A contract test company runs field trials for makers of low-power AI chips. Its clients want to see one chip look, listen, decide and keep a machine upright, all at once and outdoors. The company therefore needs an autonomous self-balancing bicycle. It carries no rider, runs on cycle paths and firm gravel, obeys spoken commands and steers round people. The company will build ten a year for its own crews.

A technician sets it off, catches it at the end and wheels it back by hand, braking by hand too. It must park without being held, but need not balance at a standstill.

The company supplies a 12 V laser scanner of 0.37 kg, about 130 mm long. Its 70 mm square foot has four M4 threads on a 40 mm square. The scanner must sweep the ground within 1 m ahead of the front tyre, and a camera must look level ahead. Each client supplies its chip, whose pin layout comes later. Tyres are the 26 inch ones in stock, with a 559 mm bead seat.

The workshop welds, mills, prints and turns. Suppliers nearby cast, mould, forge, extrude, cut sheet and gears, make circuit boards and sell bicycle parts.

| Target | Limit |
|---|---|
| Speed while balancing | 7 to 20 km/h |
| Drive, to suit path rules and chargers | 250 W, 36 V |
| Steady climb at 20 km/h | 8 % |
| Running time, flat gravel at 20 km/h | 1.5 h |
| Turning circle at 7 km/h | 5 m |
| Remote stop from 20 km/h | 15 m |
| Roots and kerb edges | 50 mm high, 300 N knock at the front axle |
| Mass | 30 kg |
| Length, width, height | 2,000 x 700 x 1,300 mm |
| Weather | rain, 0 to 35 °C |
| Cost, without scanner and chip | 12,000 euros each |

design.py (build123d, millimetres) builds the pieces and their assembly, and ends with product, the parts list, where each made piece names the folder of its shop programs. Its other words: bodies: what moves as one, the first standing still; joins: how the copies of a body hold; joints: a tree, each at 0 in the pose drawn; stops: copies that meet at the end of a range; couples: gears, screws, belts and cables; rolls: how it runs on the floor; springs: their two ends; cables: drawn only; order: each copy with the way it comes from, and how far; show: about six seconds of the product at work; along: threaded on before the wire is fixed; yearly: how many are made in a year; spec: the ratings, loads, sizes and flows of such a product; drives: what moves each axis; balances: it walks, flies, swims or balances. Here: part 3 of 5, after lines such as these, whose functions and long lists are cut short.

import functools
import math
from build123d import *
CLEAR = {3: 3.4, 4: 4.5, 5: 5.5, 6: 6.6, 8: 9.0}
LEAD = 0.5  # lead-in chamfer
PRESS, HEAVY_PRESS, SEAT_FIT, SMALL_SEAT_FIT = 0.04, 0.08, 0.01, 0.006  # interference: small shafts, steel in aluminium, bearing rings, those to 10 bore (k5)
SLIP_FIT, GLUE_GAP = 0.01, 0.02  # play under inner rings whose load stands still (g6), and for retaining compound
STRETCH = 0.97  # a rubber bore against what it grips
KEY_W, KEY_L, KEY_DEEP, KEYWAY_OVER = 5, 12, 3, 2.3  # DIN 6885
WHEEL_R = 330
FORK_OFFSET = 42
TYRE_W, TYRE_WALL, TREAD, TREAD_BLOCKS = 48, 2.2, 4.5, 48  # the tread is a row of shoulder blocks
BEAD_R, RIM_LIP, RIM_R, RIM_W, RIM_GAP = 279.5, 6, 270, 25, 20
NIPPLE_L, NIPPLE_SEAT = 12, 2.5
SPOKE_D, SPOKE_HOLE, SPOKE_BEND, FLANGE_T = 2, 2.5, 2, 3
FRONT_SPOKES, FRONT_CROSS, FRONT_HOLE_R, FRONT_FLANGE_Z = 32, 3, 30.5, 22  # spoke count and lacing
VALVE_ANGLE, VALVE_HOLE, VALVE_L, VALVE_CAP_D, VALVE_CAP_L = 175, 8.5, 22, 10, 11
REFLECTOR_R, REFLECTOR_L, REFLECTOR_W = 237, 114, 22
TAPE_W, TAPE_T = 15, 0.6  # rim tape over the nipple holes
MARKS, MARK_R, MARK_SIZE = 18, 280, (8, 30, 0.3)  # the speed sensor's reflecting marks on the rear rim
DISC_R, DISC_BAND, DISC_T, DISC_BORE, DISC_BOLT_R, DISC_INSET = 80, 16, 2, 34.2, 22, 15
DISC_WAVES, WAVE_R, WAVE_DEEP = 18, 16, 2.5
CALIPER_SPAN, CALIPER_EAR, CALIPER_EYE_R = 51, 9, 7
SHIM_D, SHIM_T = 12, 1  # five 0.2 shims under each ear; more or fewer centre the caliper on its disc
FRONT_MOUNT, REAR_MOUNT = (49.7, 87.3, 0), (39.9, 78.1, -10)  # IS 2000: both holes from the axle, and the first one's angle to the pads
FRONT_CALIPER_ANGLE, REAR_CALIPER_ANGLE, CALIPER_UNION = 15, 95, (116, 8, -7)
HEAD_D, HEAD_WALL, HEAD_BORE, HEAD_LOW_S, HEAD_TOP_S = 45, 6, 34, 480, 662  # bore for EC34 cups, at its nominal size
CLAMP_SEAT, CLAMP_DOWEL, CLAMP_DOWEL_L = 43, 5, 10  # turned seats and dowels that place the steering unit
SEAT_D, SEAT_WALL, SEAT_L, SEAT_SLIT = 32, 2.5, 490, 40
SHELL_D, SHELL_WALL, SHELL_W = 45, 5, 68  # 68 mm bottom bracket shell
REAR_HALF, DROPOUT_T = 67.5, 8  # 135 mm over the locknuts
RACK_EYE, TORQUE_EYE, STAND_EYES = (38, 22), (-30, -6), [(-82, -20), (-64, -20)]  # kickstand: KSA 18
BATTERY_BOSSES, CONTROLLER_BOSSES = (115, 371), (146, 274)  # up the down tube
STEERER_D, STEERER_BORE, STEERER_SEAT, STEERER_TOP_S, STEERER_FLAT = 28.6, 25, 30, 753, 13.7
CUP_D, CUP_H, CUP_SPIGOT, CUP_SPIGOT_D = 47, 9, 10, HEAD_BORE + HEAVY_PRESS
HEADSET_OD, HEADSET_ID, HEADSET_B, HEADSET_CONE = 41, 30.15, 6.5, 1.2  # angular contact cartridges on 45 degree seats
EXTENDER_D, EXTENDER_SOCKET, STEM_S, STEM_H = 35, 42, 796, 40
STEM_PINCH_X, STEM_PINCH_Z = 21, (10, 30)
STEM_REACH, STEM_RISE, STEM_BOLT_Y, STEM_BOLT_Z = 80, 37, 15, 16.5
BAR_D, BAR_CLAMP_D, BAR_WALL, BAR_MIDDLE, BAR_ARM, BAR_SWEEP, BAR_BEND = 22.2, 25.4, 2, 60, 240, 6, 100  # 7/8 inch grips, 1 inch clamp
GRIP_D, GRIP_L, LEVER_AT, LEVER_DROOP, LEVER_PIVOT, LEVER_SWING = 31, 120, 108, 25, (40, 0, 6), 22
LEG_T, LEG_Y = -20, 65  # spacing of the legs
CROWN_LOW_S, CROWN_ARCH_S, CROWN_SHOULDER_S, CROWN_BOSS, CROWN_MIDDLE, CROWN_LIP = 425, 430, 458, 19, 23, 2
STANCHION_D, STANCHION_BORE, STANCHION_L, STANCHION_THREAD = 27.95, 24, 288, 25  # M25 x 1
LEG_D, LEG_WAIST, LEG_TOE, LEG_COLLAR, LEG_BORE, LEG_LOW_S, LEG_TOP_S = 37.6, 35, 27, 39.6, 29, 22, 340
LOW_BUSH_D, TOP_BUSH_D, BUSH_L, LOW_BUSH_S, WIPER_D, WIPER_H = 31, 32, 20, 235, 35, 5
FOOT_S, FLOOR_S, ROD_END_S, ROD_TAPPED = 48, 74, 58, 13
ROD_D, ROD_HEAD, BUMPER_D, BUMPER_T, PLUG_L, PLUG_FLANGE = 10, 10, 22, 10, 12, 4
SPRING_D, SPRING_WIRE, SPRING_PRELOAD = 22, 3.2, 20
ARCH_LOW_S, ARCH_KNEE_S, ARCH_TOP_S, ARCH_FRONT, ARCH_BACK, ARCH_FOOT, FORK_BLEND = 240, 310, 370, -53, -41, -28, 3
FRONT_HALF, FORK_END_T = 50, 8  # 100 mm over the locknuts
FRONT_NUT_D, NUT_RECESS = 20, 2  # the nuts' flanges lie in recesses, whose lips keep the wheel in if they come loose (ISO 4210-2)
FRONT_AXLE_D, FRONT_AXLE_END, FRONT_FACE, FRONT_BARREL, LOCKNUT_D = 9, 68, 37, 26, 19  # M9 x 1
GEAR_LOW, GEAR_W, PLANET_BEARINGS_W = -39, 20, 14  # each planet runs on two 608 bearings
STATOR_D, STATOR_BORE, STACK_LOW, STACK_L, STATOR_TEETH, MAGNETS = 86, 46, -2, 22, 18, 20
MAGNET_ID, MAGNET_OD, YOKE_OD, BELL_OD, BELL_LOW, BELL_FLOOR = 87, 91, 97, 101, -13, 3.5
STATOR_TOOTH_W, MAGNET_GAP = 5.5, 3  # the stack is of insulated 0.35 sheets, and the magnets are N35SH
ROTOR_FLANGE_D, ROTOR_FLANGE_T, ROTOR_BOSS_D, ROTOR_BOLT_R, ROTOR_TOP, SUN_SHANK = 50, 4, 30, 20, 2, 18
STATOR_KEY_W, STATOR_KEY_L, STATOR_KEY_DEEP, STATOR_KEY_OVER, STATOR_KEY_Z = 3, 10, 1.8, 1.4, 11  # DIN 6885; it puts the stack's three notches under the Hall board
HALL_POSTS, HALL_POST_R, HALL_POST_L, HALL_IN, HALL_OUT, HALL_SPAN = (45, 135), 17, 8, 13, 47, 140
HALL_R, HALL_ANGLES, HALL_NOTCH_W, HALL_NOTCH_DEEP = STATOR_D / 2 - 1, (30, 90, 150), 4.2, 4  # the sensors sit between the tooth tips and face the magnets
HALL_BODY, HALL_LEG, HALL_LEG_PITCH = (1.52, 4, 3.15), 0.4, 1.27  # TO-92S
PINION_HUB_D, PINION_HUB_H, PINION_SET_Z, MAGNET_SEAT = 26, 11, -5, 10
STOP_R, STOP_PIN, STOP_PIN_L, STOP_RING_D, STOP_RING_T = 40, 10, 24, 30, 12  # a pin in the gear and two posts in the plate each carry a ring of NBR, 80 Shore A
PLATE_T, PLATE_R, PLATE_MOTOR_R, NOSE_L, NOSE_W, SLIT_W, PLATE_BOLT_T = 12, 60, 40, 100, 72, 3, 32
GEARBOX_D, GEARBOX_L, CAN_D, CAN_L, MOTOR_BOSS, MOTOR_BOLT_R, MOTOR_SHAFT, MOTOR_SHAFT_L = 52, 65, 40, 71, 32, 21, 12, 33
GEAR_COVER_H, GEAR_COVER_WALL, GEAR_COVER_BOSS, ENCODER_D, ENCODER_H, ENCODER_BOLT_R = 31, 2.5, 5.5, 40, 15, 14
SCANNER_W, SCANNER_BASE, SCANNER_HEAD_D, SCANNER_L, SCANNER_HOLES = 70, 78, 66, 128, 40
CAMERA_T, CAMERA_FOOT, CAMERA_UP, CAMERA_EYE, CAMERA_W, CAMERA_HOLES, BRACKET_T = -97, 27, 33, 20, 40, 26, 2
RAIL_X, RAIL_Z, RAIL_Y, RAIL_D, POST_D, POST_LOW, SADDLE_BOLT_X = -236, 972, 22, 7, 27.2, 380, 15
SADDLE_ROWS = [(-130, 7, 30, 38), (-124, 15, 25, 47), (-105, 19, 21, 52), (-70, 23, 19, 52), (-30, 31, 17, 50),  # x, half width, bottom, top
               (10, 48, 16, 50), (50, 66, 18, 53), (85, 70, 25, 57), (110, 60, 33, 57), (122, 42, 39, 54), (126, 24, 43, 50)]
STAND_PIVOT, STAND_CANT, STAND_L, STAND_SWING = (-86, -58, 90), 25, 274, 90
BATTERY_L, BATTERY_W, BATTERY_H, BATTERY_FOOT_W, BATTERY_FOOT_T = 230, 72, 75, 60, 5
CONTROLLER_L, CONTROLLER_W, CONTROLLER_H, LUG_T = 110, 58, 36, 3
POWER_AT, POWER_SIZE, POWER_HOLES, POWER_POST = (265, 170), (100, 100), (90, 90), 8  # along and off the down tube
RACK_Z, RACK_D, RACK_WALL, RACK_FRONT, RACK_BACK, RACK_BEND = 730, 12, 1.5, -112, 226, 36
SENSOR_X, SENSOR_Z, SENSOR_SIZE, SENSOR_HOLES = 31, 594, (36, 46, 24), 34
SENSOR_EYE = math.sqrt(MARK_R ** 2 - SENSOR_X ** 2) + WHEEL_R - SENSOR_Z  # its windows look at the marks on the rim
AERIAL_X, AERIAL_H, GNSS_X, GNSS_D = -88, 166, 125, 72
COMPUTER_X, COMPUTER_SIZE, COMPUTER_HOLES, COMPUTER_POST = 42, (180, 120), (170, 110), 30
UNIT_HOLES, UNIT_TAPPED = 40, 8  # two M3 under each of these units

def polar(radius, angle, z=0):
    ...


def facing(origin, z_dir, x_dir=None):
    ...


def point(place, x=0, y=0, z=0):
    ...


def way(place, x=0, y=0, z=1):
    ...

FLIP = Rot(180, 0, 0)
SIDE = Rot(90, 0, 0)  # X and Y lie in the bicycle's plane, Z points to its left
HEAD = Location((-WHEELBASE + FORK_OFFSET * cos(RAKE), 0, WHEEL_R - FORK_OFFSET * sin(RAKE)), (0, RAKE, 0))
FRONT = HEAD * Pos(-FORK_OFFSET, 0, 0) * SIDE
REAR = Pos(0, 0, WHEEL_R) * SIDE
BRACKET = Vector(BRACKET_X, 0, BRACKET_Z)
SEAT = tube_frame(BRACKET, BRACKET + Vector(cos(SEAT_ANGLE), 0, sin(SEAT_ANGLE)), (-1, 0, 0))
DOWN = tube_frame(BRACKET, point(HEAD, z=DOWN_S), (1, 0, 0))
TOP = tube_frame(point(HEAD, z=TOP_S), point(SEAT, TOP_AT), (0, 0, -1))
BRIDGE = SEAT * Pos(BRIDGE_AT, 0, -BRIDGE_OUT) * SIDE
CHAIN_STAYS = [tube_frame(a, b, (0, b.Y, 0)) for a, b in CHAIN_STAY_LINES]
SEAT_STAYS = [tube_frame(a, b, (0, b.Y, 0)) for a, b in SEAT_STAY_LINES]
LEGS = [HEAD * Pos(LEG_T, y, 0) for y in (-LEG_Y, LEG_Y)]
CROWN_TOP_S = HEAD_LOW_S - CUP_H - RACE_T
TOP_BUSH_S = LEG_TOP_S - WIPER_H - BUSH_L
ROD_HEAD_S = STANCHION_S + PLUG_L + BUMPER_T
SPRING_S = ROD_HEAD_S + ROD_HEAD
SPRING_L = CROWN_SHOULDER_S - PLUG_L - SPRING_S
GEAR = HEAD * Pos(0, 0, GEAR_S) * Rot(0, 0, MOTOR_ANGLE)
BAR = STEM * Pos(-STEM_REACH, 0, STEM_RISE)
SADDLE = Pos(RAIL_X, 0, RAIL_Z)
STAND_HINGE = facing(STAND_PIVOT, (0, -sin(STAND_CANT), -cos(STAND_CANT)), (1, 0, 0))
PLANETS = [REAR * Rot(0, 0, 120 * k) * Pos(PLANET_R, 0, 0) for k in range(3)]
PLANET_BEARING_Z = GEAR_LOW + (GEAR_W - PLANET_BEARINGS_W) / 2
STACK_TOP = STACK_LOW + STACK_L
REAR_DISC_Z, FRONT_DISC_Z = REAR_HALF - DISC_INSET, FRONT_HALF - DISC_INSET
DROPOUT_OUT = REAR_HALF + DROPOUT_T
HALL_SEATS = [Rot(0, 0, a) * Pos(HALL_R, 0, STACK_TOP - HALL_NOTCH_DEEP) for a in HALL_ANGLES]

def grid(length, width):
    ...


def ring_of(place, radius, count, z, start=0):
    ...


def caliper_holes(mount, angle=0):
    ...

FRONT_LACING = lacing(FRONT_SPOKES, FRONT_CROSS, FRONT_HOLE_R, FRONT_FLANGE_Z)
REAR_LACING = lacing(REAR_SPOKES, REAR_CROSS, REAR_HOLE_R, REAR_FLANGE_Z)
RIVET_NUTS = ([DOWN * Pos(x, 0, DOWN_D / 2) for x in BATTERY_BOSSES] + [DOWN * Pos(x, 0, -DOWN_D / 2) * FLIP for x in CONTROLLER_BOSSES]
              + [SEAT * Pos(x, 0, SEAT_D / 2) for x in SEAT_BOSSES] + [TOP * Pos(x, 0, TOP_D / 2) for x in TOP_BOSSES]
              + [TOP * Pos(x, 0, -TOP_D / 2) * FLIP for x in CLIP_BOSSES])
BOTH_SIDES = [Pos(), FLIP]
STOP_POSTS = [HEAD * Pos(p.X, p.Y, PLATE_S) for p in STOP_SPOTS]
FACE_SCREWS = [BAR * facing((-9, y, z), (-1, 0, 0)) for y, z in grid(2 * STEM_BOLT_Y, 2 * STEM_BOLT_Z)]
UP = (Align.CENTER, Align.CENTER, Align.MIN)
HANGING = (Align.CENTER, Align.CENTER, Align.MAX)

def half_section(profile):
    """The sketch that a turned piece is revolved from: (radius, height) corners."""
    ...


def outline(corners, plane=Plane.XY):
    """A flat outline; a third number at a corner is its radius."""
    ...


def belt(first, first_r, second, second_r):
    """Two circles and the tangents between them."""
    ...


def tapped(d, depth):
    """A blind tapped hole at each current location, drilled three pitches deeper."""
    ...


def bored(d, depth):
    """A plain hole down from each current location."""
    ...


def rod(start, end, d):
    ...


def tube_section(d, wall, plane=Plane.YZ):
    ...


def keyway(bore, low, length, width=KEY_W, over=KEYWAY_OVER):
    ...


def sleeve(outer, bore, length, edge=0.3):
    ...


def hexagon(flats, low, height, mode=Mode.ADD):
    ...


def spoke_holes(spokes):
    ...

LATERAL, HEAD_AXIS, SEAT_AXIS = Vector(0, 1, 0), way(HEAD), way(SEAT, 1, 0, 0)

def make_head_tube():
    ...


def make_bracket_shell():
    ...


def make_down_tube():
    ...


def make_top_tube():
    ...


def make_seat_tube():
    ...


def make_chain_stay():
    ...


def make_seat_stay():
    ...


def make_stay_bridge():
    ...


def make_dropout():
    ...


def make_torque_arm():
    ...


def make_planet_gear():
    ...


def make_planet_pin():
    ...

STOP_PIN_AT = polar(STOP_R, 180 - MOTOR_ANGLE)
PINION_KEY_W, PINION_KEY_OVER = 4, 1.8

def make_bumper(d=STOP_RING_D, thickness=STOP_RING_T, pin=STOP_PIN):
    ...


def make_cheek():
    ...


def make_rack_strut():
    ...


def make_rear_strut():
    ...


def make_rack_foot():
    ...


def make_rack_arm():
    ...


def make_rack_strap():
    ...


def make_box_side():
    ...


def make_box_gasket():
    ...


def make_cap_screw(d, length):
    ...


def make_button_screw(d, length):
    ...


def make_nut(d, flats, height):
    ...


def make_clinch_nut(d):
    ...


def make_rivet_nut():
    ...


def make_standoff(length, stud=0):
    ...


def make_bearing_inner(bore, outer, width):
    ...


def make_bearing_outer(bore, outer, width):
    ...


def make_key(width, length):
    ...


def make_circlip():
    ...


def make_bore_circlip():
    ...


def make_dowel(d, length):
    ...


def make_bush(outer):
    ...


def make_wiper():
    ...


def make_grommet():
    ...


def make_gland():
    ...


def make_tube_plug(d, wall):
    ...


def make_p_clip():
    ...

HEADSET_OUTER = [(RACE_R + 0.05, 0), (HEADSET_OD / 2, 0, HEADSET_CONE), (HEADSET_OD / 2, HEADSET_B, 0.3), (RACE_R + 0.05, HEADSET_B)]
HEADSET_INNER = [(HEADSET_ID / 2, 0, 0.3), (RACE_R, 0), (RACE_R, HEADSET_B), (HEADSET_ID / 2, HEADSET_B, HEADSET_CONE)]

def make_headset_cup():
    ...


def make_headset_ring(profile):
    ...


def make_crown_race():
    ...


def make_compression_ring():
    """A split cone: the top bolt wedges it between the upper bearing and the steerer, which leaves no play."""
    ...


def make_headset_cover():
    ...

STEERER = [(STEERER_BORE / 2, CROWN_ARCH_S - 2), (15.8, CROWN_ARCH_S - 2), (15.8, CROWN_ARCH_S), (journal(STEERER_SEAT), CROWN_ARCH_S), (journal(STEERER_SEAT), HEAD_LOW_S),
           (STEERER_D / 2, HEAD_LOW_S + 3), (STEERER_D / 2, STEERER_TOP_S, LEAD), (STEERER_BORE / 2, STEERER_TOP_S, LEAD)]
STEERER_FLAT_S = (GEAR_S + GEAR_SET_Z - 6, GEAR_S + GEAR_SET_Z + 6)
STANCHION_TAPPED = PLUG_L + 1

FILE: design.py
STANCHION = [(STANCHION_THREAD / 2, 0), (STANCHION_D / 2, 0, LEAD), (STANCHION_D / 2, STANCHION_L, LEAD), (STANCHION_THREAD / 2, STANCHION_L),
             (STANCHION_THREAD / 2, STANCHION_L - STANCHION_TAPPED), (STANCHION_BORE / 2, STANCHION_L - STANCHION_TAPPED), (STANCHION_BORE / 2, STANCHION_TAPPED), (STANCHION_THREAD / 2, STANCHION_TAPPED)]
LEG_OUTSIDE = [(0, LEG_LOW_S), (LEG_TOE / 2, LEG_LOW_S, 2), (LEG_WAIST / 2, FLOOR_S - 10), (LEG_WAIST / 2, 190), (LEG_D / 2, 225), (LEG_D / 2, LEG_TOP_S - 22), (LEG_COLLAR / 2, LEG_TOP_S - 16),
               (LEG_COLLAR / 2, LEG_TOP_S, LEAD), (0, LEG_TOP_S)]
LEG_INSIDE = [(0, LEG_LOW_S), (6, LEG_LOW_S), (6, FOOT_S), (CLEAR[6] / 2, FOOT_S), (CLEAR[6] / 2, ROD_END_S), (ROD_D / 2 + 0.1, ROD_END_S), (ROD_D / 2 + 0.1, FLOOR_S, 1), (LEG_BORE / 2, FLOOR_S),
              (LEG_BORE / 2, LOW_BUSH_S), ((LOW_BUSH_D - PRESS) / 2, LOW_BUSH_S), ((LOW_BUSH_D - PRESS) / 2, TOP_BUSH_S), ((TOP_BUSH_D - PRESS) / 2, TOP_BUSH_S),
              ((TOP_BUSH_D - PRESS) / 2, LEG_TOP_S - WIPER_H, LEAD), (WIPER_D / 2, LEG_TOP_S - WIPER_H), (WIPER_D / 2, LEG_TOP_S), (0, LEG_TOP_S)]  # each bush has its own seat and shoulder
PLUG_THREAD = [(11.7, 0), (11.7, 2), (STANCHION_THREAD / 2, 2), (STANCHION_THREAD / 2, PLUG_L, 0.7)]  # relief and M25 x 1
ROD_GUIDE = [(ROD_D / 2 + 0.1, -PLUG_FLANGE, LEAD), (13.6, -PLUG_FLANGE, LEAD), (13.6, 0), *PLUG_THREAD, (ROD_D / 2 + 0.1, PLUG_L, LEAD)]
SPRING_CAP = [(0, -8), (15.5, -8), (15.5, 0), *PLUG_THREAD, (0, PLUG_L)]
GUIDE_FLATS, CAP_FLATS, CAP_HEX_H = 22, 19, 5
SPRING_ROD = [(0, ROD_END_S), (ROD_D / 2, ROD_END_S, LEAD), (ROD_D / 2, ROD_HEAD_S), (11.6, ROD_HEAD_S, LEAD), (11.6, SPRING_S, LEAD), (7.3, SPRING_S), (7.3, SPRING_S + 8, 1), (0, SPRING_S + 8)]


def make_steerer():
    with BuildPart() as steerer:
        revolve(half_section(STEERER), Axis.Z)
        with Locations((-STEERER_FLAT, 0, STEERER_FLAT_S[0])):  # the gear's set screw finds straight ahead on this flat, filed when the steerer is cut to length
            Box(5, STEERER_D, STEERER_FLAT_S[1] - STEERER_FLAT_S[0], align=(Align.MAX, Align.CENTER, Align.MIN), mode=Mode.SUBTRACT)
    return steerer.part


def crown_plan():
    with BuildSketch() as plan:
        for y in (-LEG_Y, LEG_Y):
            add(belt((0, 0), CROWN_MIDDLE, (LEG_T, y), CROWN_BOSS))
        fillet(plan.vertices().sort_by_distance((-CROWN_MIDDLE, 0, 0))[0], 30)
    return plan.sketch


def crown_front():
    """The crown's outline from the front, as (across, height)."""
    half = [(24, CROWN_ARCH_S, 25), (44, CROWN_LOW_S, 25), (LEG_Y + 30, CROWN_LOW_S), (LEG_Y + 30, CROWN_SHOULDER_S), (43, CROWN_SHOULDER_S, 20), (25, CROWN_TOP_S, 6)]
    return outline(half + [(-y, *rest) for y, *rest in half[::-1]], Plane.YZ)


def make_crown():
    with BuildPart() as crown:
        extrude(Pos(0, 0, CROWN_LOW_S) * crown_plan(), CROWN_TOP_S - CROWN_LOW_S)
        extrude(crown_front(), 50, both=True, mode=Mode.INTERSECT)
        flanks = crown.faces().filter_by(lambda face: abs(face.normal_at().Z) < 0.001)
        fillet([edge for edge in flanks.edges() if edge in (crown.faces() - flanks).edges()], FORK_BLEND)
        with Locations((0, 0, CROWN_TOP_S)):
            bored(STEERER_SEAT - HEAVY_PRESS, 50)
            with Locations((LEG_T, -LEG_Y), (LEG_T, LEG_Y)):
                bored(STANCHION_THREAD + 0.2, 50)
        with Locations([(LEG_T, y, CROWN_SHOULDER_S - CROWN_LIP) for y in (-LEG_Y, LEG_Y)]):  # the stanchions stop under a lip
            bored(STANCHION_D - HEAVY_PRESS, 50)
    return crown.part


def make_stanchion():
    with BuildPart() as stanchion:
        revolve(half_section(STANCHION), Axis.Z)
    return stanchion.part


def make_rod_guide():
    with BuildPart() as guide:
        revolve(half_section(ROD_GUIDE), Axis.Z)
        with Locations((0, GUIDE_FLATS / 2 + 5, 0), (0, -GUIDE_FLATS / 2 - 5, 0)):  # spanner flats
            with Locations((0, 0, -1)):
                Box(30, 10, PLUG_FLANGE, align=HANGING, mode=Mode.SUBTRACT)
    return guide.part


def make_spring_cap():
    with BuildPart() as cap:
        revolve(half_section(SPRING_CAP), Axis.Z)
        with BuildSketch(Plane.XY.offset(SPRING_CAP[0][1])):
            Circle(20)
            RegularPolygon(CAP_FLATS / 2, 6, major_radius=False, mode=Mode.SUBTRACT)
        extrude(amount=CAP_HEX_H, mode=Mode.SUBTRACT)
    return cap.part


def make_spring_rod():
    with BuildPart() as piece:
        revolve(half_section(SPRING_ROD), Axis.Z)
        with Locations(Pos(0, 0, ROD_END_S) * FLIP):
            tapped(6, ROD_TAPPED)
    return piece.part


def make_fork_spring():
    with BuildPart() as spring:
        extrude(tube_section(SPRING_D, SPRING_WIRE, Plane.XY), SPRING_L)
    return spring.part


def arch_front():
    half = [(LEG_Y - 13, ARCH_LOW_S, 4), (LEG_Y + 9, ARCH_LOW_S, 8), (LEG_Y + 9, ARCH_TOP_S, 64)]
    inner = [(13 - LEG_Y + 6, ARCH_TOP_S - 22, 42), (LEG_Y - 13 - 6, ARCH_TOP_S - 22, 42)]
    return outline(half + [(-y, *rest) for y, *rest in half[::-1]] + inner, Plane.YZ.offset(ARCH_FRONT))


def arch_side():
    """The arch's feet run out into the legs."""
    return outline([(ARCH_FOOT, ARCH_LOW_S - 20), (ARCH_FOOT, ARCH_TOP_S + 1), (ARCH_FRONT, ARCH_TOP_S + 1), (ARCH_FRONT, ARCH_KNEE_S, 80)], Plane.XZ)


def fork_end(rear_corners, holes):
    """The web that grows out of a leg, seen from the left with the axle at the origin."""
    slot, leg = FRONT_AXLE_D / 2 + 0.1, FORK_OFFSET + LEG_T
    with BuildSketch() as web:
        add(outline([(leg, 130), (leg - 8, 62), (-15, 10, 12), (-15, -15, 5), (-slot, -15, 1), (-slot, 0), (slot, 0), (slot, -15, 1), *rear_corners]))
        Circle(slot, mode=Mode.SUBTRACT)
        if holes:
            with Locations(holes):
                Circle(CLEAR[6] / 2, mode=Mode.SUBTRACT)
    return web.sketch


def make_fork_lowers():
    """One casting: both legs, the arch, the dropouts, and the brake mount along 110 of the left leg."""
    axle = HEAD.inverse() * FRONT
    left = fork_end([(24, -15, 20), (57, 6, 12), (72, 66, 12)], caliper_holes(FRONT_MOUNT, FRONT_CALIPER_ANGLE))
    right = fork_end([(15, -15, 5), (36, 24, 15), (30, 62)], [])
    with BuildPart() as lowers:
        extrude(arch_front(), ARCH_FOOT - ARCH_FRONT, dir=(1, 0, 0))
        extrude(arch_side(), LEG_Y + LEG_D, both=True, mode=Mode.INTERSECT)
        front = lowers.faces().filter_by(lambda face: face.normal_at().X < -0.5)
        fillet([edge for edge in front.edges() if edge in (lowers.faces() - front).edges()], FORK_BLEND)
        with Locations((ARCH_BACK, 0, LEG_TOP_S - 2)):  # clears the wipers and the crown
            Box(20, 200, 100, align=(Align.MIN, Align.CENTER, Align.MIN), mode=Mode.SUBTRACT)
        for web, low in ((left, FRONT_HALF), (right, -FRONT_HALF - FORK_END_T)):
            extrude(axle * Pos(0, 0, low) * web, FORK_END_T, dir=(0, -1, 0))
        for profile, mode in ((LEG_OUTSIDE, Mode.ADD), (LEG_INSIDE, Mode.SUBTRACT)):
            leg = revolve(half_section(profile), Axis.Z, mode=Mode.PRIVATE)
            with Locations((LEG_T, -LEG_Y), (LEG_T, LEG_Y)):
                add(leg, mode=mode)
        with Locations([axle * side * Pos(0, 0, FRONT_HALF + FORK_END_T) for side in BOTH_SIDES]):
            bored(FRONT_NUT_D + 1, NUT_RECESS)
    return lowers.part


# ---- Front hub and brake disc as sold; the hub's bearings are left undrawn
FRONT_OUT, FRONT_IN, SEAL_R = FRONT_FLANGE_Z + FLANGE_T / 2, FRONT_FLANGE_Z - FLANGE_T / 2, 13
FRONT_HUB = [(SEAL_R, -FRONT_FACE, LEAD), (17, -FRONT_FACE, 1), (17, -FRONT_OUT), (FRONT_HOLE_R + 4, -FRONT_OUT, LEAD), (FRONT_HOLE_R + 4, -FRONT_IN), (FRONT_BARREL / 2, -FRONT_IN), (FRONT_BARREL / 2, FRONT_IN),
             (FRONT_HOLE_R + 4, FRONT_IN), (FRONT_HOLE_R + 4, FRONT_OUT, LEAD), (27, FRONT_OUT), (27, FRONT_DISC_Z, LEAD), (17, FRONT_DISC_Z), (17, FRONT_FACE, LEAD),
             (SEAL_R, FRONT_FACE, LEAD), (SEAL_R, FRONT_FACE - 8), (10, FRONT_FACE - 8), (10, 8 - FRONT_FACE), (SEAL_R, 8 - FRONT_FACE)]
AXLE_HALF = [(FRONT_AXLE_D / 2, FRONT_FACE - 7.95), (SEAL_R - 0.05, FRONT_FACE - 7.95), (SEAL_R - 0.05, FRONT_FACE), (LOCKNUT_D / 2, FRONT_FACE + 6), (LOCKNUT_D / 2, FRONT_HALF, 0.3),
             (FRONT_AXLE_D / 2, FRONT_HALF), (FRONT_AXLE_D / 2, FRONT_AXLE_END, 0.8), (0, FRONT_AXLE_END)]  # cone, dust cap, locknut and thread
FRONT_AXLE = [(r, -z, *edge) for r, z, *edge in AXLE_HALF[::-1]] + AXLE_HALF


def make_front_hub():
    with BuildPart() as hub:
        revolve(half_section(FRONT_HUB), Axis.Z)
        spoke_holes(FRONT_LACING)
        with Locations(ring_of(Pos(), DISC_BOLT_R, 6, FRONT_DISC_Z)):
            bored(5, FRONT_DISC_Z)
    return hub.part


def make_front_axle():
    with BuildPart() as axle:
        revolve(half_section(FRONT_AXLE), Axis.Z)
    return axle.part


def make_front_nut():
    with BuildPart() as nut:
        add(make_nut(FRONT_AXLE_D, 15, 10))
        revolve(half_section([(FRONT_AXLE_D / 2, 0), (FRONT_NUT_D / 2, 0), (FRONT_NUT_D / 2, NUT_RECESS), (FRONT_AXLE_D / 2, NUT_RECESS + 2)]), Axis.Z)
    return nut.part


def make_brake_disc():
    band = DISC_R - DISC_BAND
    with BuildSketch() as window:
        with BuildLine():
            ThreePointArc(polar(band, 24), polar(band, 50), polar(band, 76))
            Polyline(polar(band, 76), polar(30, 53), polar(30, 7), polar(band, 24))
        make_face()
        fillet(window.vertices(), 3)
    with BuildPart() as disc:
        with BuildSketch():
            Circle(DISC_R)
            Circle(DISC_BORE / 2, mode=Mode.SUBTRACT)
            with PolarLocations(0, 6):
                add(window.sketch, mode=Mode.SUBTRACT)
            with PolarLocations(DISC_BOLT_R, 6):
                Circle(CLEAR[5] / 2, mode=Mode.SUBTRACT)
            with PolarLocations(DISC_R + WAVE_R - WAVE_DEEP, DISC_WAVES, 180 / DISC_WAVES):
                Circle(WAVE_R, mode=Mode.SUBTRACT)
            for radius, start in ((DISC_R - 5.5, 0), (band + 5.5, 180 / DISC_WAVES)):  # cooling holes
                with PolarLocations(radius, DISC_WAVES, start):
                    Circle(2.5, mode=Mode.SUBTRACT)
        extrude(amount=DISC_T)
    return disc.part


# ---- Other bicycle parts as sold
TYRE_MID = WHEEL_R - TYRE_W / 2
LIP_R = BEAD_R + RIM_LIP


def make_tyre():
    bead, inner = RIM_GAP / 2, TYRE_W / 2 - TYRE_WALL
    with BuildPart() as tyre:
        with BuildSketch(Plane.XZ):
            with BuildLine() as half:
                Polyline((LIP_R + 2, bead - 2.5), (BEAD_R - PRESS / 2, bead - 2.5), (BEAD_R - PRESS / 2, bead), (LIP_R + 0.1, bead), (LIP_R + 0.1, RIM_W / 2))
                ThreePointArc((LIP_R + 0.1, RIM_W / 2), (TYRE_MID, TYRE_W / 2), (WHEEL_R, 0))
                ThreePointArc((LIP_R + 2, bead - 2.5), (TYRE_MID, inner), (WHEEL_R - TREAD, 0))
                mirror(half.line, Plane.XZ)
            make_face()
        revolve(axis=Axis.Z)
        with PolarLocations(WHEEL_R - 1.7, TREAD_BLOCKS):  # grooves between the shoulder blocks
            with Locations([Pos(-3.2, 0, s * 13) * Rot(0, -s * 33, 0) for s in (-1, 1)]):
                Box(2.4, 9, 13, mode=Mode.SUBTRACT)
    return tyre.part


def make_inner_tube():
    """As it lies when pumped up: down between the beads and on the rim tape."""
    outer, base = WHEEL_R - TREAD - TYRE_MID - 0.02, BEAD_R + TAPE_T
    with BuildPart() as tube:
        with BuildSketch(Plane.XZ):
            for skin, mode in ((0, Mode.ADD), (1, Mode.SUBTRACT)):
                with Locations((TYRE_MID, 0)):
                    Circle(outer - skin, mode=mode)
                    Rectangle(TYRE_MID - base - skin, TAPE_W - 0.1 - 2 * skin, align=(Align.MAX, Align.CENTER), mode=mode)
        revolve(axis=Axis.Z)
        add(rod(polar(RIM_R - VALVE_L, VALVE_ANGLE), polar(base + 0.5, VALVE_ANGLE), 8))  # Schrader valve
        add(rod(polar(RIM_R - VALVE_L - 1, VALVE_ANGLE), polar(RIM_R - VALVE_L - 1 + VALVE_CAP_L, VALVE_ANGLE), VALVE_CAP_D))  # its cap is drawn in one with it
    return tube.part

def make_rim_tape():
    with BuildPart() as tape:
        extrude(tube_section(2 * (BEAD_R + TAPE_T), TAPE_T, Plane.XY), TAPE_W / 2, both=True)
        add(rod(polar(RIM_R, VALVE_ANGLE), polar(LIP_R, VALVE_ANGLE), VALVE_HOLE), mode=Mode.SUBTRACT)
    return tape.part


def make_speed_mark():
    with BuildPart() as mark:
        Box(*MARK_SIZE, align=UP)
    return mark.part


def make_rim(spokes):
    w, gap, bed = RIM_W / 2, RIM_GAP / 2, RIM_R + NIPPLE_SEAT + 0.5
    half = [(RIM_R, 5), (RIM_R + 5, w), (LIP_R, w), (LIP_R, gap), (BEAD_R, gap)]
    with BuildPart() as rim:
        revolve(half_section(half + [(r, -z) for r, z in half[::-1]]), Axis.Z)
        revolve(half_section([(bed, 6), (BEAD_R - 3.5, gap), (BEAD_R - 1.3, gap), (BEAD_R - 1.3, -gap), (BEAD_R - 3.5, -gap), (bed, -6)]), Axis.Z, mode=Mode.SUBTRACT)
        with Locations([nipple * Pos(0, 0, NIPPLE_SEAT) for _, _, nipple in spokes]):
            bored(4.3, 6)
            Cylinder(3.6, 8, align=UP, mode=Mode.SUBTRACT)
        add(rod(polar(RIM_R - 1, VALVE_ANGLE), polar(LIP_R, VALVE_ANGLE), VALVE_HOLE), mode=Mode.SUBTRACT)
    return rim.part


def spoke_line(spokes, outside):
    """In a spoke's own coordinates: where its shank leaves the elbow, and where it ends in the nipple."""
    place, _, nipple = next(s for s in spokes if s[1] == outside)
    return Vector(0, 0, FLANGE_T / 2 + SPOKE_BEND), point(place.inverse() * nipple, z=NIPPLE_SEAT)


def make_spoke(spokes, outside):
    knee, end = spoke_line(spokes, outside)
    with BuildPart() as spoke:
        with BuildLine() as line:
            FilletPolyline((0, 0, -FLANGE_T / 2), knee, end, radius=SPOKE_BEND - 0.3)
        with BuildSketch(Plane.XY.offset(-FLANGE_T / 2)):
            Circle(SPOKE_D / 2)
        sweep(path=line.wire())
        revolve(half_section([(0, -FLANGE_T / 2), (2, -FLANGE_T / 2), (2, -FLANGE_T / 2 - 1, 0.7), (0, -FLANGE_T / 2 - 1)]), Axis.Z)
    return spoke.part


def make_nipple():
    low = NIPPLE_SEAT + 2 - NIPPLE_L
    with BuildPart() as nipple:
        revolve(half_section([(SPOKE_D / 2, low), (2, low, 0.4), (2, NIPPLE_SEAT), (3, NIPPLE_SEAT), (3, NIPPLE_SEAT + 2, 0.8), (SPOKE_D / 2, NIPPLE_SEAT + 2)]), Axis.Z)
    return nipple.part


def make_reflector():
    nipple = FRONT_LACING[2][2]
    grip = nipple * Pos(0, 0, REFLECTOR_R - RIM_R)
    middle, spread = math.degrees(math.atan2(grip.position.Y, grip.position.X)), math.degrees((REFLECTOR_L - REFLECTOR_W) / REFLECTOR_R)
    with BuildPart() as reflector:
        with BuildSketch(Plane.XY.offset(7)):
            SlotArc(CenterArc((0, 0), REFLECTOR_R, middle - spread / 2, spread), REFLECTOR_W)
        extrude(amount=6)
        with Locations((grip.position.X, grip.position.Y, 8)):  # the stud that clips on a spoke
            Cylinder(5, 9, align=HANGING)
        with Locations(grip):
            Cylinder(SPOKE_D / 2, 30, mode=Mode.SUBTRACT)
        with Locations(facing(grip.position, way(nipple), Vector(0, 0, -1) + way(nipple) * way(nipple).Z)):
            Box(10, SPOKE_D - 0.6, 30, align=(Align.MIN, Align.CENTER, Align.CENTER), mode=Mode.SUBTRACT)
    return reflector.part


def make_caliper(mount):
    """X runs out from the axle; Z = 0 is the dropout's face, and the ears lie on the shims."""
    near, far = ((p.X, p.Y) for p in caliper_holes(mount))
    with BuildPart() as caliper:
        extrude(outline([(DISC_R - 15, -23, 5), (100, -23, 14), (100, 23, 14), (DISC_R - 15, 23, 5)], Plane.XY.offset(-1)), -24)
        chamfer(caliper.edges().group_by(Axis.Z)[0], 2)
        for ear in (belt(near, CALIPER_EYE_R, far, CALIPER_EYE_R), outline([near, (68, -18, 3), (68, 15), (88, 20, 3), far])):
            extrude(Pos(0, 0, -SHIM_T) * ear, CALIPER_EAR, dir=(0, 0, -1))
        with Locations((0, 0, -DISC_INSET - 0.4)):  # the disc runs between the pads
            Cylinder(DISC_R + 2, DISC_T + 0.8, align=UP, mode=Mode.SUBTRACT)
        with Locations((82, 0, -1)):  # piston cap
            Cylinder(12, 0.8, align=UP)
        add(rod((95, *CALIPER_UNION[1:]), CALIPER_UNION, 9))
        with Locations(near, far):
            bored(6, SHIM_T + CALIPER_EAR)
    return caliper.part


def make_shim_pack():
    with BuildPart() as shims:
        extrude(tube_section(SHIM_D, (SHIM_D - 6.1) / 2, Plane.XY), SHIM_T)
    return shims.part


def make_lever_body():
    """Z runs out along the handlebar, X points to the blade."""
    with BuildPart() as body:
        Cylinder(BAR_D / 2 + 4, 14)
        extrude(outline([(10, -7), (22, -34, 5), (47, -34, 5), (47, 13, 6), (30, 13, 4), (10, 7)], Plane.XZ), 9, both=True)
        add(rod((36, 0, -46), (36, 0, -30), 9))  # hose union
        Hole(BAR_D / 2)
        with Locations((42, 0, 10)):  # slot for the blade
            Box(24, 8.4, 22, mode=Mode.SUBTRACT)
        with Locations(LEVER_PIVOT):
            Cylinder(2.5, 18, rotation=(90, 0, 0))
    return body.part


def make_lever_blade():
    x, _, z = LEVER_PIVOT
    with BuildPart() as blade:
        extrude(outline([(x - 6, z - 5, 4), (x + 12, z - 7, 1), (x + 27, z + 30, 20), (x + 20, z + 85, 60), (x + 27, z + 108, 3), (x + 20, z + 110, 3), (x + 13, z + 85, 66), (x + 17, z + 32, 14), (x - 6, z + 6, 4)], Plane.XZ), 4, both=True)
        with Locations(LEVER_PIVOT):
            Cylinder(2.55, 18, rotation=(90, 0, 0), mode=Mode.SUBTRACT)
    return blade.part


def make_grip():
    r, bore = GRIP_D / 2, STRETCH * BAR_D / 2
    with BuildPart() as grip:
        revolve(half_section([(bore, -GRIP_L), (r + 1.5, -GRIP_L, 1), (r + 1.5, 6 - GRIP_L), (r - 0.5, 9 - GRIP_L), (r + 0.5, -GRIP_L / 2), (r - 0.5, -9), (r + 1.5, -6), (r + 1.5, 3, 2), (0, 3), (0, 0), (bore, 0)]), Axis.Z)
    return grip.part


def stem_clamp(side):
    """One half of the handlebar clamp, in the bar's coordinates."""
    with BuildPart() as half:
        Cylinder(BAR_CLAMP_D / 2 + 4.5, 2 * STEM_BOLT_Y + 10, rotation=(90, 0, 0))
        with Locations([facing((0, y, z), (side, 0, 0)) for y, z in grid(2 * STEM_BOLT_Y, 2 * STEM_BOLT_Z)]):
            Cylinder(4.8, 14 if side > 0 else 9, align=UP)
        split(bisect_by=Plane.YZ.offset(side * 0.6), keep=Keep.TOP if side > 0 else Keep.BOTTOM)
    return half.part


def pinch_ears(x, heights):
    """The ears, slit and M5 holes of a slit collar round Z."""
    with Locations([facing((x, 0, z), (0, 1, 0)) for z in heights]):
        Cylinder(5.5, 18)
    Box(2 * x, 2, 4 * max(heights), align=(Align.MIN, Align.CENTER, Align.CENTER), mode=Mode.SUBTRACT)
    with Locations([facing((x, 9, z), (0, 1, 0)) for z in heights]):
        Cylinder(4.6, 10, align=UP, mode=Mode.SUBTRACT)
        bored(CLEAR[5], 9)
        bored(5, 19)


def make_stem():
    bar = Pos(-STEM_REACH, 0, STEM_RISE)
    with BuildPart() as stem:
        Cylinder(18.5, STEM_H, align=UP)
        add(rod((-4, 0, STEM_H / 2), (4 - STEM_REACH, 0, STEM_RISE), 30))
        add(bar * stem_clamp(1))
        Hole(STEERER_D / 2)
        pinch_ears(STEM_PINCH_X, STEM_PINCH_Z)
        with Locations(bar):
            Cylinder(BAR_CLAMP_D / 2, 60, rotation=(90, 0, 0), mode=Mode.SUBTRACT)
            with Locations([facing((0, y, z), (-1, 0, 0)) for y, z in grid(2 * STEM_BOLT_Y, 2 * STEM_BOLT_Z)]):
                bored(5, 12)
    return stem.part


def make_face_plate():
    with BuildPart() as plate:
        add(stem_clamp(-1))
        Cylinder(BAR_CLAMP_D / 2, 60, rotation=(90, 0, 0), mode=Mode.SUBTRACT)
        with Locations([BAR.inverse() * p for p in FACE_SCREWS]):
            Cylinder(4.6, 10, align=UP, mode=Mode.SUBTRACT)
            bored(CLEAR[5], 9)
    return plate.part


def make_star_nut():
    with BuildPart() as nut:
        Cylinder(5, 12, align=HANGING)
        with Locations((0, 0, -1), (0, 0, -11)):
            Cylinder((STEERER_BORE + PRESS) / 2, 1)
        with PolarLocations(10, 6):
            Box(8, 3, 30, mode=Mode.SUBTRACT)
        Hole(3)
    return nut.part


def make_display():
    with BuildPart() as display:
        with Locations((0, 39.5, 0)):
            Cylinder(BAR_D / 2 + 3.5, 12, rotation=(90, 0, 0))
            Box(16, 12, 25, align=UP)
        with BuildSketch(Plane.XY.offset(23)):
            with Locations((24, 8)):
                RectangleRounded(68, 76, 8)
        extrude(amount=11)
        with BuildSketch(Plane.XY.offset(34)):  # the screen
            with Locations((22, 8)):
                RectangleRounded(50, 62, 3)
        extrude(amount=-0.6, mode=Mode.SUBTRACT)
        Cylinder(BAR_D / 2, 100, rotation=(90, 0, 0), mode=Mode.SUBTRACT)
    return display.part


def make_seat_collar():
    with BuildPart() as collar:
        revolve(half_section(sleeve(SEAT_D + 7, SEAT_D, 15, 0.5)), Axis.Z)
        pinch_ears(22, (7.5,))
    return collar.part


def rail_grooves():
    with Locations((0, -RAIL_Y, 0), (0, RAIL_Y, 0)):
        Cylinder(RAIL_D / 2, 80, rotation=(0, 90, 0), mode=Mode.SUBTRACT)


def make_seat_post():
    low, high = (point(SADDLE.inverse() * SEAT, x) for x in (POST_LOW, 698))
    with BuildPart() as post:
        add(rod(low, high, POST_D))
        add(rod(low, high - SEAT_AXIS * 15, POST_D - 4.4), mode=Mode.SUBTRACT)
        extrude(outline([(-24, -1, 2), (-24, -12, 4), (26, -12, 4), (26, -1, 2)], Plane.XZ), RAIL_Y + 6, both=True)  # cradle
        rail_grooves()
        with Locations((SADDLE_BOLT_X, 0, 0)):
            bored(CLEAR[8], 12)
    return post.part


def make_saddle_clamp():
    with BuildPart() as clamp:
        with BuildSketch(Plane.XY.offset(1)):
            with Locations((SADDLE_BOLT_X - 5, 0)):
                RectangleRounded(34, 2 * RAIL_Y + 12, 4)
        extrude(amount=9)
        rail_grooves()
        with Locations((SADDLE_BOLT_X, 0)):
            Hole(4)
    return clamp.part


def make_saddle_rails():
    with BuildPart() as rails:
        with BuildLine() as line:
            half = [(92, 36, 36), (48, RAIL_Y, 0), (-52, RAIL_Y, 0), (-104, 9, 30)]
            FilletPolyline(half + [(x, -y, z) for x, y, z in half[::-1]], radius=7)
        with BuildSketch(Plane(half[0], z_dir=Vector(half[1]) - Vector(half[0]))):
            Circle(RAIL_D / 2)
        sweep(path=line.wire())
    return rails.part


def make_saddle():
    with BuildPart() as saddle:
        for x, half, low, top in SADDLE_ROWS:
            with BuildSketch(Plane.YZ.offset(x)):
                with BuildLine():
                    h = top - low
                    side = [(0.55 * half, low + 0.9 * h), (0.92 * half, low + 0.52 * h), (half, low + 0.15 * h), (0.8 * half, low), (0.4 * half, low + 0.06 * h)]
                    points = [(0, top), *side, (0, low + 0.1 * h), *((-y, z) for y, z in side[::-1])]
                    add(Edge.make_spline([Vector(*p) for p in points], periodic=True, parameters=list(range(len(points) + 1))))
                make_face()
        loft()
        add(make_saddle_rails(), mode=Mode.SUBTRACT)
    return saddle.part


def make_stand_bracket():
    (x0, y0), (x1, _) = STAND_EYES
    with BuildPart() as bracket:
        extrude(outline([(x0 - 9, y0 + 9, 4), (x0 - 12, y0 - 30, 4), (x0 + 6, y0 - 30, 4), (x1 + 9, y0 - 9, 6), (x1 + 9, y0 + 9, 4)], Plane.XY.offset(DROPOUT_OUT)), 8, dir=(0, 0, 1))
        with Locations(STAND_HINGE):
            Cylinder(15, 12, align=HANGING, mode=Mode.SUBTRACT)
            Cylinder(14, 10, align=UP)
            Cylinder(4, 12, align=HANGING)  # pivot
            with Locations((0, 0, -10.4)):
                Cylinder(7, 2, align=HANGING)
            with Locations((0, -9.5, 0)):  # stop pin
                Cylinder(2, 4, align=HANGING)
        with Locations([(x, y, DROPOUT_OUT + 8) for x, y in STAND_EYES]):
            bored(CLEAR[6], 8)
    return bracket.part


def make_stand_leg():
    with BuildPart() as leg:
        with BuildSketch(Plane.XY.offset(-0.2)):
            Circle(14)
            add(outline([(0, -10), (45, 5, 60), (STAND_L - 26, 7), (STAND_L - 24, 4, 1), (STAND_L, 4, 4), (STAND_L, 20, 4), (STAND_L - 24, 20, 1), (STAND_L - 26, 17), (35, 20, 60), (0, 10)]))
        extrude(amount=-10)
        Hole(4.05)
        with BuildSketch():  # the stop pin runs in this slot
            SlotArc(CenterArc((0, 0), 9.5, -90 - STAND_SWING, STAND_SWING), 4.04)
        extrude(amount=-4.5, mode=Mode.SUBTRACT)
    return leg.part


def make_damper_body():
    top = CROWN_SHOULDER_S
    with BuildPart() as body:
        revolve(half_section([(ROD_D / 2 + 0.05, 250), (10, 250, 1), (10, top - PLUG_L), (STANCHION_THREAD / 2, top - PLUG_L, 0.7), (STANCHION_THREAD / 2, top), (15.5, top), (15.5, top + 3), (0, top + 3), (0, 390), (ROD_D / 2 + 0.05, 390)]), Axis.Z)
        hexagon(CAP_FLATS, top + 3, CAP_HEX_H)
    return body.part


def make_damper_rod():
    with BuildPart() as piece:
        revolve(half_section([(3, ROD_END_S), (ROD_D / 2, ROD_END_S, LEAD), (ROD_D / 2, 300), (0, 300), (0, ROD_END_S + 14), (3, ROD_END_S + 14)]), Axis.Z)
    return piece.part


# ---- Motors, sensors and electrical units as sold
def make_stator():
    with BuildPart() as stack:
        with BuildSketch(Plane.XY.offset(STACK_LOW)):
            Circle(STATOR_D / 2)
            Circle(STATOR_D / 2 - 2, mode=Mode.SUBTRACT)
            with PolarLocations(STATOR_D / 2 - 1, STATOR_TEETH, 180 / STATOR_TEETH):  # slot openings
                Rectangle(4, 2.5, mode=Mode.SUBTRACT)
            with PolarLocations(STATOR_D / 2 - 9, STATOR_TEETH):
                Rectangle(15, STATOR_TOOTH_W)
            Circle(STATOR_BORE / 2 + 4.5)
            Circle(STATOR_BORE / 2, mode=Mode.SUBTRACT)
        extrude(amount=STACK_L)
        with Locations((0, 0, STACK_TOP)):  # recess for the hub's shoulder
            bored(STATOR_BORE + 3.4, 2)
        keyway(STATOR_BORE, STACK_LOW, STACK_L, STATOR_KEY_W, STATOR_KEY_OVER)
        with Locations(HALL_SEATS):  # notches for the Hall sensors
            Box(4, HALL_NOTCH_W, HALL_NOTCH_DEEP, align=UP, mode=Mode.SUBTRACT)
    return stack.part


def make_hall_sensor():
    """It senses along X; its legs reach up to the board."""
    with BuildPart() as sensor:
        Box(*HALL_BODY, align=UP)
        with GridLocations(0, HALL_LEG_PITCH, 1, 3):
            Box(HALL_LEG, HALL_LEG, HALL_NOTCH_DEEP + HALL_POST_L, align=UP)
    return sensor.part


def make_winding():
    with BuildPart() as winding:
        with BuildSketch(Plane.YZ.offset(STATOR_BORE / 2 + 5)) as coil:
            with Locations((0, STACK_LOW + STACK_L / 2)):
                RectangleRounded(9.4, STACK_L + 7, 4)
                Rectangle(STATOR_TOOTH_W, STACK_L, mode=Mode.SUBTRACT)
        coil = extrude(amount=12, mode=Mode.PRIVATE)
        with PolarLocations(0, STATOR_TEETH):
            add(coil)
        with Locations((0, 0, STACK_TOP + 2.2)):  # the phase leads, laced round the coil ends
            Torus(STATOR_BORE / 2 + 7, 1.8)
    return winding.part


def make_magnet_ring():
    with BuildPart() as ring:
        with BuildSketch(Plane.XY.offset(STACK_LOW)):
            Circle(YOKE_OD / 2)
            Circle(MAGNET_ID / 2, mode=Mode.SUBTRACT)
            with PolarLocations(MAGNET_ID / 2, MAGNETS):  # gaps between the magnets
                Rectangle(MAGNET_OD - MAGNET_ID, MAGNET_GAP, mode=Mode.SUBTRACT)
        extrude(amount=STACK_L)
    return ring.part


def make_gearbox():
    with BuildPart() as gearbox:
        revolve(half_section([(0, -GEARBOX_L), (GEARBOX_D / 2, -GEARBOX_L, 1), (GEARBOX_D / 2, 0, 0.4), (MOTOR_BOSS / 2, 0), (MOTOR_BOSS / 2, 4, 0.4), (MOTOR_SHAFT / 2 + 0.1, 4), (MOTOR_SHAFT / 2 + 0.1, -10), (0, -10)]), Axis.Z)
        with PolarLocations(MOTOR_BOLT_R, 4, 45):
            bored(5, 10)
    return gearbox.part


def make_motor_can():
    end = -GEARBOX_L - CAN_L
    with BuildPart() as can:
        revolve(half_section([(0, end - 2), (7, end - 2), (7, end), (CAN_D / 2, end, 1.5), (CAN_D / 2, -GEARBOX_L), (0, -GEARBOX_L)]), Axis.Z)
        with Locations((0, -12, end), (0, 12, end)):  # terminals
            Box(4.8, 0.8, 6, align=HANGING)
    return can.part


PINION_KEY_L, PINION_KEY_Z, PINION_KEY_DEEP = 16, 23, 2.5


def make_motor_shaft():
    with BuildPart() as shaft:
        revolve(half_section([(0, -10), (MOTOR_SHAFT / 2, -10), (MOTOR_SHAFT / 2, MOTOR_SHAFT_L, LEAD), (0, MOTOR_SHAFT_L)]), Axis.Z)
        with BuildSketch(Plane.YZ.offset(MOTOR_SHAFT / 2 - PINION_KEY_DEEP)):
            with Locations((0, PINION_KEY_Z)):
                SlotOverall(PINION_KEY_L, PINION_KEY_W, rotation=90)
        extrude(amount=PINION_KEY_W, mode=Mode.SUBTRACT)
    return shaft.part


def make_encoder():
    with BuildPart() as encoder:
        revolve(half_section([(0, -GEAR_COVER_WALL), (8, -GEAR_COVER_WALL, 0.4), (8, 0), (ENCODER_D / 2, 0), (ENCODER_D / 2, ENCODER_H, 1.5), (0, ENCODER_H)]), Axis.Z)
        add(rod((ENCODER_D / 2 - 2, 0, ENCODER_H / 2), (ENCODER_D / 2 + 8, 0, ENCODER_H / 2), 8))  # cable sleeve
        with Locations([p * FLIP for p in ring_of(Pos(), ENCODER_BOLT_R, 3, 0)]):
            bored(3, 6)
    return encoder.part


def make_encoder_magnet():
    with BuildPart() as magnet:
        revolve(half_section([(0, -3.5), (MAGNET_SEAT / 2 - GLUE_GAP, -3.5, 0.3), (MAGNET_SEAT / 2 - GLUE_GAP, 0), (7.5, 0), (7.5, 2.2, 0.3), (0, 2.2)]), Axis.Z)
    return magnet.part


def make_scanner_base():
    with BuildPart() as base:
        with BuildSketch():
            RectangleRounded(SCANNER_W, SCANNER_W - 2, 7)
        extrude(amount=SCANNER_BASE)
        chamfer(base.edges().group_by(Axis.Z)[-1], 2)
        with Locations([Pos(x, y) * FLIP for x, y in grid(SCANNER_HOLES, SCANNER_HOLES)]):
            bored(4, 8)
    return base.part


def make_scanner_head():
    r, z = SCANNER_HEAD_D / 2, SCANNER_BASE
    with BuildPart() as head:
        revolve(half_section([(0, z), (r - 3, z), (r - 3, z + 8), (r - 7, z + 10), (r - 1, SCANNER_L - 16), (r, SCANNER_L - 16), (r, SCANNER_L, 5), (0, SCANNER_L)]), Axis.Z)
    return head.part


def make_scanner_plug():
    with BuildPart() as plug:
        with Locations((SCANNER_W / 2, 0, 38)):
            Box(16, 40, 52, align=(Align.MIN, Align.CENTER, Align.CENTER))
        chamfer(plug.faces().sort_by(Axis.X)[-1].edges(), 4)
    return plug.part


def make_camera():
    with BuildPart() as camera:
        with BuildSketch(Plane.XY.offset(-BRACKET_T)):
            RectangleRounded(CAMERA_HOLES + 8, 24, 3)
        extrude(amount=-16)
        revolve(half_section([(0, -BRACKET_T), (7, -BRACKET_T), (7, 12, 0.6), (5.5, 12), (4.5, 10), (0, 10.5)]), Axis.Z)  # lens
        with Locations([(s * CAMERA_HOLES / 2, 0, -BRACKET_T) for s in (-1, 1)]):
            bored(3, UNIT_TAPPED)
    return camera.part


def make_speed_sensor():
    with BuildPart() as sensor:
        with BuildSketch():
            RectangleRounded(*SENSOR_SIZE[:2], 3)
        extrude(amount=-SENSOR_SIZE[2])
        with Locations([Pos(x, SENSOR_EYE, -SENSOR_SIZE[2]) * FLIP for x in (-6, 6)]):  # laser and receiver windows
            bored(10, 1)
        with Locations((0, -SENSOR_HOLES / 2), (0, SENSOR_HOLES / 2)):
            bored(3, UNIT_TAPPED)
    return sensor.part


def case(length, width, height):
    with BuildPart() as body:
        with BuildSketch(Plane.YZ):
            with Locations((0, height / 2)):
                RectangleRounded(width, height, 5)
        extrude(amount=length / 2, both=True)
    return body.part


def make_battery():
    """An aluminium case, whose thick base runs out into a foot at each end."""
    eye = (BATTERY_BOSSES[1] - BATTERY_BOSSES[0]) / 2
    half = [(BATTERY_L / 2, -BATTERY_FOOT_W / 2, 5), (eye + 12, -14, 5), (eye + 12, 14, 5), (BATTERY_L / 2, BATTERY_FOOT_W / 2, 5)]
    with BuildPart() as battery:
        add(case(BATTERY_L, BATTERY_W, BATTERY_H))
        extrude(outline(half + [(-x, -y, r) for x, y, r in half]), BATTERY_FOOT_T, dir=(0, 0, 1))
        with Locations((-eye, 0), (eye, 0)):
            Hole(CLEAR[5] / 2)
    return battery.part


def make_controller():
    span = CONTROLLER_BOSSES[1] - CONTROLLER_BOSSES[0]
    with BuildPart() as controller:
        add(case(CONTROLLER_L, CONTROLLER_W, CONTROLLER_H))
        with BuildSketch():  # a strip with a screw hole at each end
            RectangleRounded(span + 16, 24, 5)
        extrude(amount=LUG_T)
        with Locations((-span / 2, 0), (span / 2, 0)):
            Hole(CLEAR[5] / 2)
        with Locations((0, 0, CONTROLLER_H)):  # cooling ribs
            with GridLocations(0, 7, 1, 7):
                Box(CONTROLLER_L, 3.5, 5, mode=Mode.SUBTRACT)
    return controller.part


def make_unit(size, span):
    """A cased module with two M3 holes in its floor."""
    with BuildPart() as unit:
        with BuildSketch():
            RectangleRounded(*size[:2], 3)
        extrude(amount=size[2])
        with Locations([Pos(s * span / 2, 0) * FLIP for s in (-1, 1)]):
            bored(3, UNIT_TAPPED)
    return unit.part


def make_aerial():
    with BuildPart() as aerial:
        revolve(half_section([(0, -10), (4, -10, 0.6), (4, 0), (7, 0), (7, 8, 1), (5.5, 8), (5, 72), (2.5, 80), (2, AERIAL_H, 1), (0, AERIAL_H)]), Axis.Z)
    return aerial.part


def make_gnss_antenna():
    with BuildPart() as puck:
        Cylinder(GNSS_D / 2, 18, align=UP)
        fillet(puck.edges().group_by(Axis.Z)[-1], 8)
        Cylinder(6, 11, align=HANGING)
    return puck.part


def make_rocker_switch():
    with BuildPart() as switch:
        Box(21, 15, 2, align=UP)
        Box(19, 12.7, 11, align=HANGING)
        extrude(outline([(-8.3, 2), (8.3, 2), (8.3, 5.1), (0, 3), (-8.3, 3)], Plane.XZ), 5, both=True)
        with Locations((-3.5, 0, -11), (3.5, 0, -11)):
            Box(0.8, 4.8, 6.1, align=HANGING)
    return switch.part


def make_charge_socket():
    with BuildPart() as socket:
        revolve(half_section([(0, -13), (3.25, -13), (3.25, -8), (4, -8), (4, 0), (5, 0), (5, 2), (2.8, 2), (2.8, -7), (1, -7), (1, 0), (0, 0)]), Axis.Z)
    return socket.part


def make_stop_body():
    with BuildPart() as body:
        revolve(half_section([(0, -9.5), (8, -9.5), (8, 0), (10, 0), (10, 5, 1), (6.7, 5), (6.7, 0), (0, 0)]), Axis.Z)
    return body.part


def make_stop_head():
    with BuildPart() as head:
        with Locations((0, 0, 13)):
            Cylinder(15, 14, align=UP)
        fillet(head.edges().group_by(Axis.Z)[-1], 7)
        with Locations((0, 0, 4)):
            Cylinder(6.6, 10, align=UP)
    return head.part


def make_stop_nut():
    with BuildPart() as nut:
        revolve(half_section([(8, -6), (10, -6), (10, -2), (8, -2)]), Axis.Z)
        with PolarLocations(10, 12):
            Hole(1)
    return nut.part


def make_stop_contacts():
    with BuildPart() as contacts:
        with Locations((0, 0, -9.5)):
            Box(20, 20, 6, align=HANGING)
            Box(17.6, 17.8, 18.5, align=HANGING)
        with Locations([(x, y, -28) for x, y in grid(8.8, 13.3)]):
            Box(2.8, 0.5, 6, align=HANGING)
    return contacts.part


def make_start_button():
    with BuildPart() as button:  # its plunger is drawn as one with the body
        revolve(half_section([(0, -14), (6, -14), (6, 0), (8.5, 0), (8.5, 2.5, 1), (4.5, 2.5), (4.5, 4, 0.5), (0, 4)]), Axis.Z)
        with Locations((-2.5, 0, -14), (2.5, 0, -14)):
            Box(0.5, 2.8, 6, align=HANGING)
    return button.part


def spoke_places(wheel, spokes, outside):
    return [wheel * place for place, lies, _ in spokes if lies == outside]


def nipple_places(wheel, spokes):
    return [wheel * nipple for _, _, nipple in spokes]


CUPS = [HEAD * Pos(0, 0, HEAD_LOW_S) * FLIP, HEAD * Pos(0, 0, HEAD_TOP_S)]
HEADSET_BEARINGS = [cup * Pos(0, 0, CUP_H - HEADSET_B) for cup in CUPS]
ROTOR_BEARINGS = [REAR * Pos(0, 0, ROTOR_TOP - 5 * k) for k in (2, 1)]
PLANET_BEARINGS = [p * Pos(0, 0, PLANET_BEARING_Z + z) for z in (0, PLANET_BEARINGS_W / 2) for p in PLANETS]
STOP_RINGS = [post * Pos(0, 0, PLATE_T) for post in STOP_POSTS] + [GEAR * Pos(STOP_PIN_AT) * FLIP]
FORK_BUMPERS = [leg * Pos(0, 0, FLOOR_S) for leg in LEGS] + [LEGS[0] * Pos(0, 0, ROD_HEAD_S - BUMPER_T)]
ON_AXIS = Rot(0, 90, 0)  # lays a key along a shaft


def plate_at(y):
    """For flat pieces drawn as seen from the left: their far face lies at y."""
    return Pos(0, y, 0) * SIDE


if __name__ == "__main__":
    cap, button = functools.cache(make_cap_screw), functools.cache(make_button_screw)
    inner, outer = functools.cache(make_bearing_inner), functools.cache(make_bearing_outer)
    chain_stay, seat_stay, dropout, torque_arm, cup = make_chain_stay(), make_seat_stay(), make_dropout(), make_torque_arm(), make_headset_cup()
    stanchion, rod_guide, bumper, fork_bumper, low_bush, top_bush = make_stanchion(), make_rod_guide(), make_bumper(), make_bumper(BUMPER_D, BUMPER_T, ROD_D), make_bush(LOW_BUSH_D), make_bush(TOP_BUSH_D)
    wiper, disc, shim_pack, tyre, inner_tube, rim_tape, speed_mark = make_wiper(), make_brake_disc(), make_shim_pack(), make_tyre(), make_inner_tube(), make_rim_tape(), make_speed_mark()
    headset_outer, headset_inner, clamp_dowel, gasket = make_headset_ring(HEADSET_OUTER), make_headset_ring(HEADSET_INNER), make_dowel(CLAMP_DOWEL, CLAMP_DOWEL_L), make_box_gasket()
    front_outer, front_inner, rear_outer, rear_inner = (make_spoke(spokes, lies) for spokes in (FRONT_LACING, REAR_LACING) for lies in (True, False))
    nipple, lever_body, lever_blade, grip = make_nipple(), make_lever_body(), make_lever_blade(), make_grip()
    planet, planet_pin, circlip, axle_key, hall_post = make_planet_gear(), make_planet_pin(), make_circlip(), make_key(KEY_W, KEY_L), make_standoff(HALL_POST_L, 6)
    hall_sensor = make_hall_sensor()
    front_nut, rear_nut, thin_nut, rivet_nut = make_front_nut(), make_nut(12, 18, 10.8), make_nut(12, 18, 6), make_rivet_nut()
    shell_plug, rail_plug = make_tube_plug(SHELL_D, SHELL_WALL), make_tube_plug(RACK_D, RACK_WALL)
    cheek, stop_post, planet_ring, clinch_m4, clinch_m5 = make_cheek(), make_dowel(STOP_PIN, STOP_PIN_L), make_bore_circlip(), make_clinch_nut(4), make_clinch_nut(5)
    grommet, gland, p_clip, power_post, computer_post = make_grommet(), make_gland(), make_p_clip(), make_standoff(POWER_POST), make_standoff(COMPUTER_POST)
    strut, rear_strut, rack_foot, rack_arm, strap, box_side = make_rack_strut(), make_rear_strut(), make_rack_foot(), make_rack_arm(), make_rack_strap(), make_box_side()
    assembly = Compound(children=[
        HEAD * Pos(0, 0, HEAD_LOW_S) * make_head_tube(),  # Head tube-1
        DOWN * make_down_tube(),  # Down tube-1
        TOP * make_top_tube(),  # Top tube-1
        SEAT * make_seat_tube(),  # Seat tube-1
        Pos(BRACKET) * plate_at(SHELL_W / 2) * make_bracket_shell(),  # Bracket shell-1
        BRIDGE * make_stay_bridge(),  # Stay bridge-1
        *[place * chain_stay for place in CHAIN_STAYS],  # Chain stay
        *[place * seat_stay for place in SEAT_STAYS],  # Seat stay
        *[REAR * Pos(0, 0, z) * dropout for z in (REAR_HALF, -DROPOUT_OUT)],  # Dropout
        *[place * rivet_nut for place in RIVET_NUTS],  # Rivet nut
        *[Pos(BRACKET) * SIDE * side * Pos(0, 0, SHELL_W / 2) * shell_plug for side in BOTH_SIDES],  # Shell plug

        *[place * cup for place in CUPS],  # Headset cup
        *[place * headset_outer for place in HEADSET_BEARINGS],  # Headset outer ring
        *[place * headset_inner for place in HEADSET_BEARINGS],  # Headset inner ring
        HEAD * Pos(0, 0, CROWN_TOP_S) * make_crown_race(),  # Crown race-1
        HEAD * Pos(0, 0, HEAD_TOP_S + CUP_H) * make_compression_ring(),  # Compression ring-1
        HEAD * Pos(0, 0, HEAD_TOP_S + CUP_H) * make_headset_cover(),  # Headset cover-1
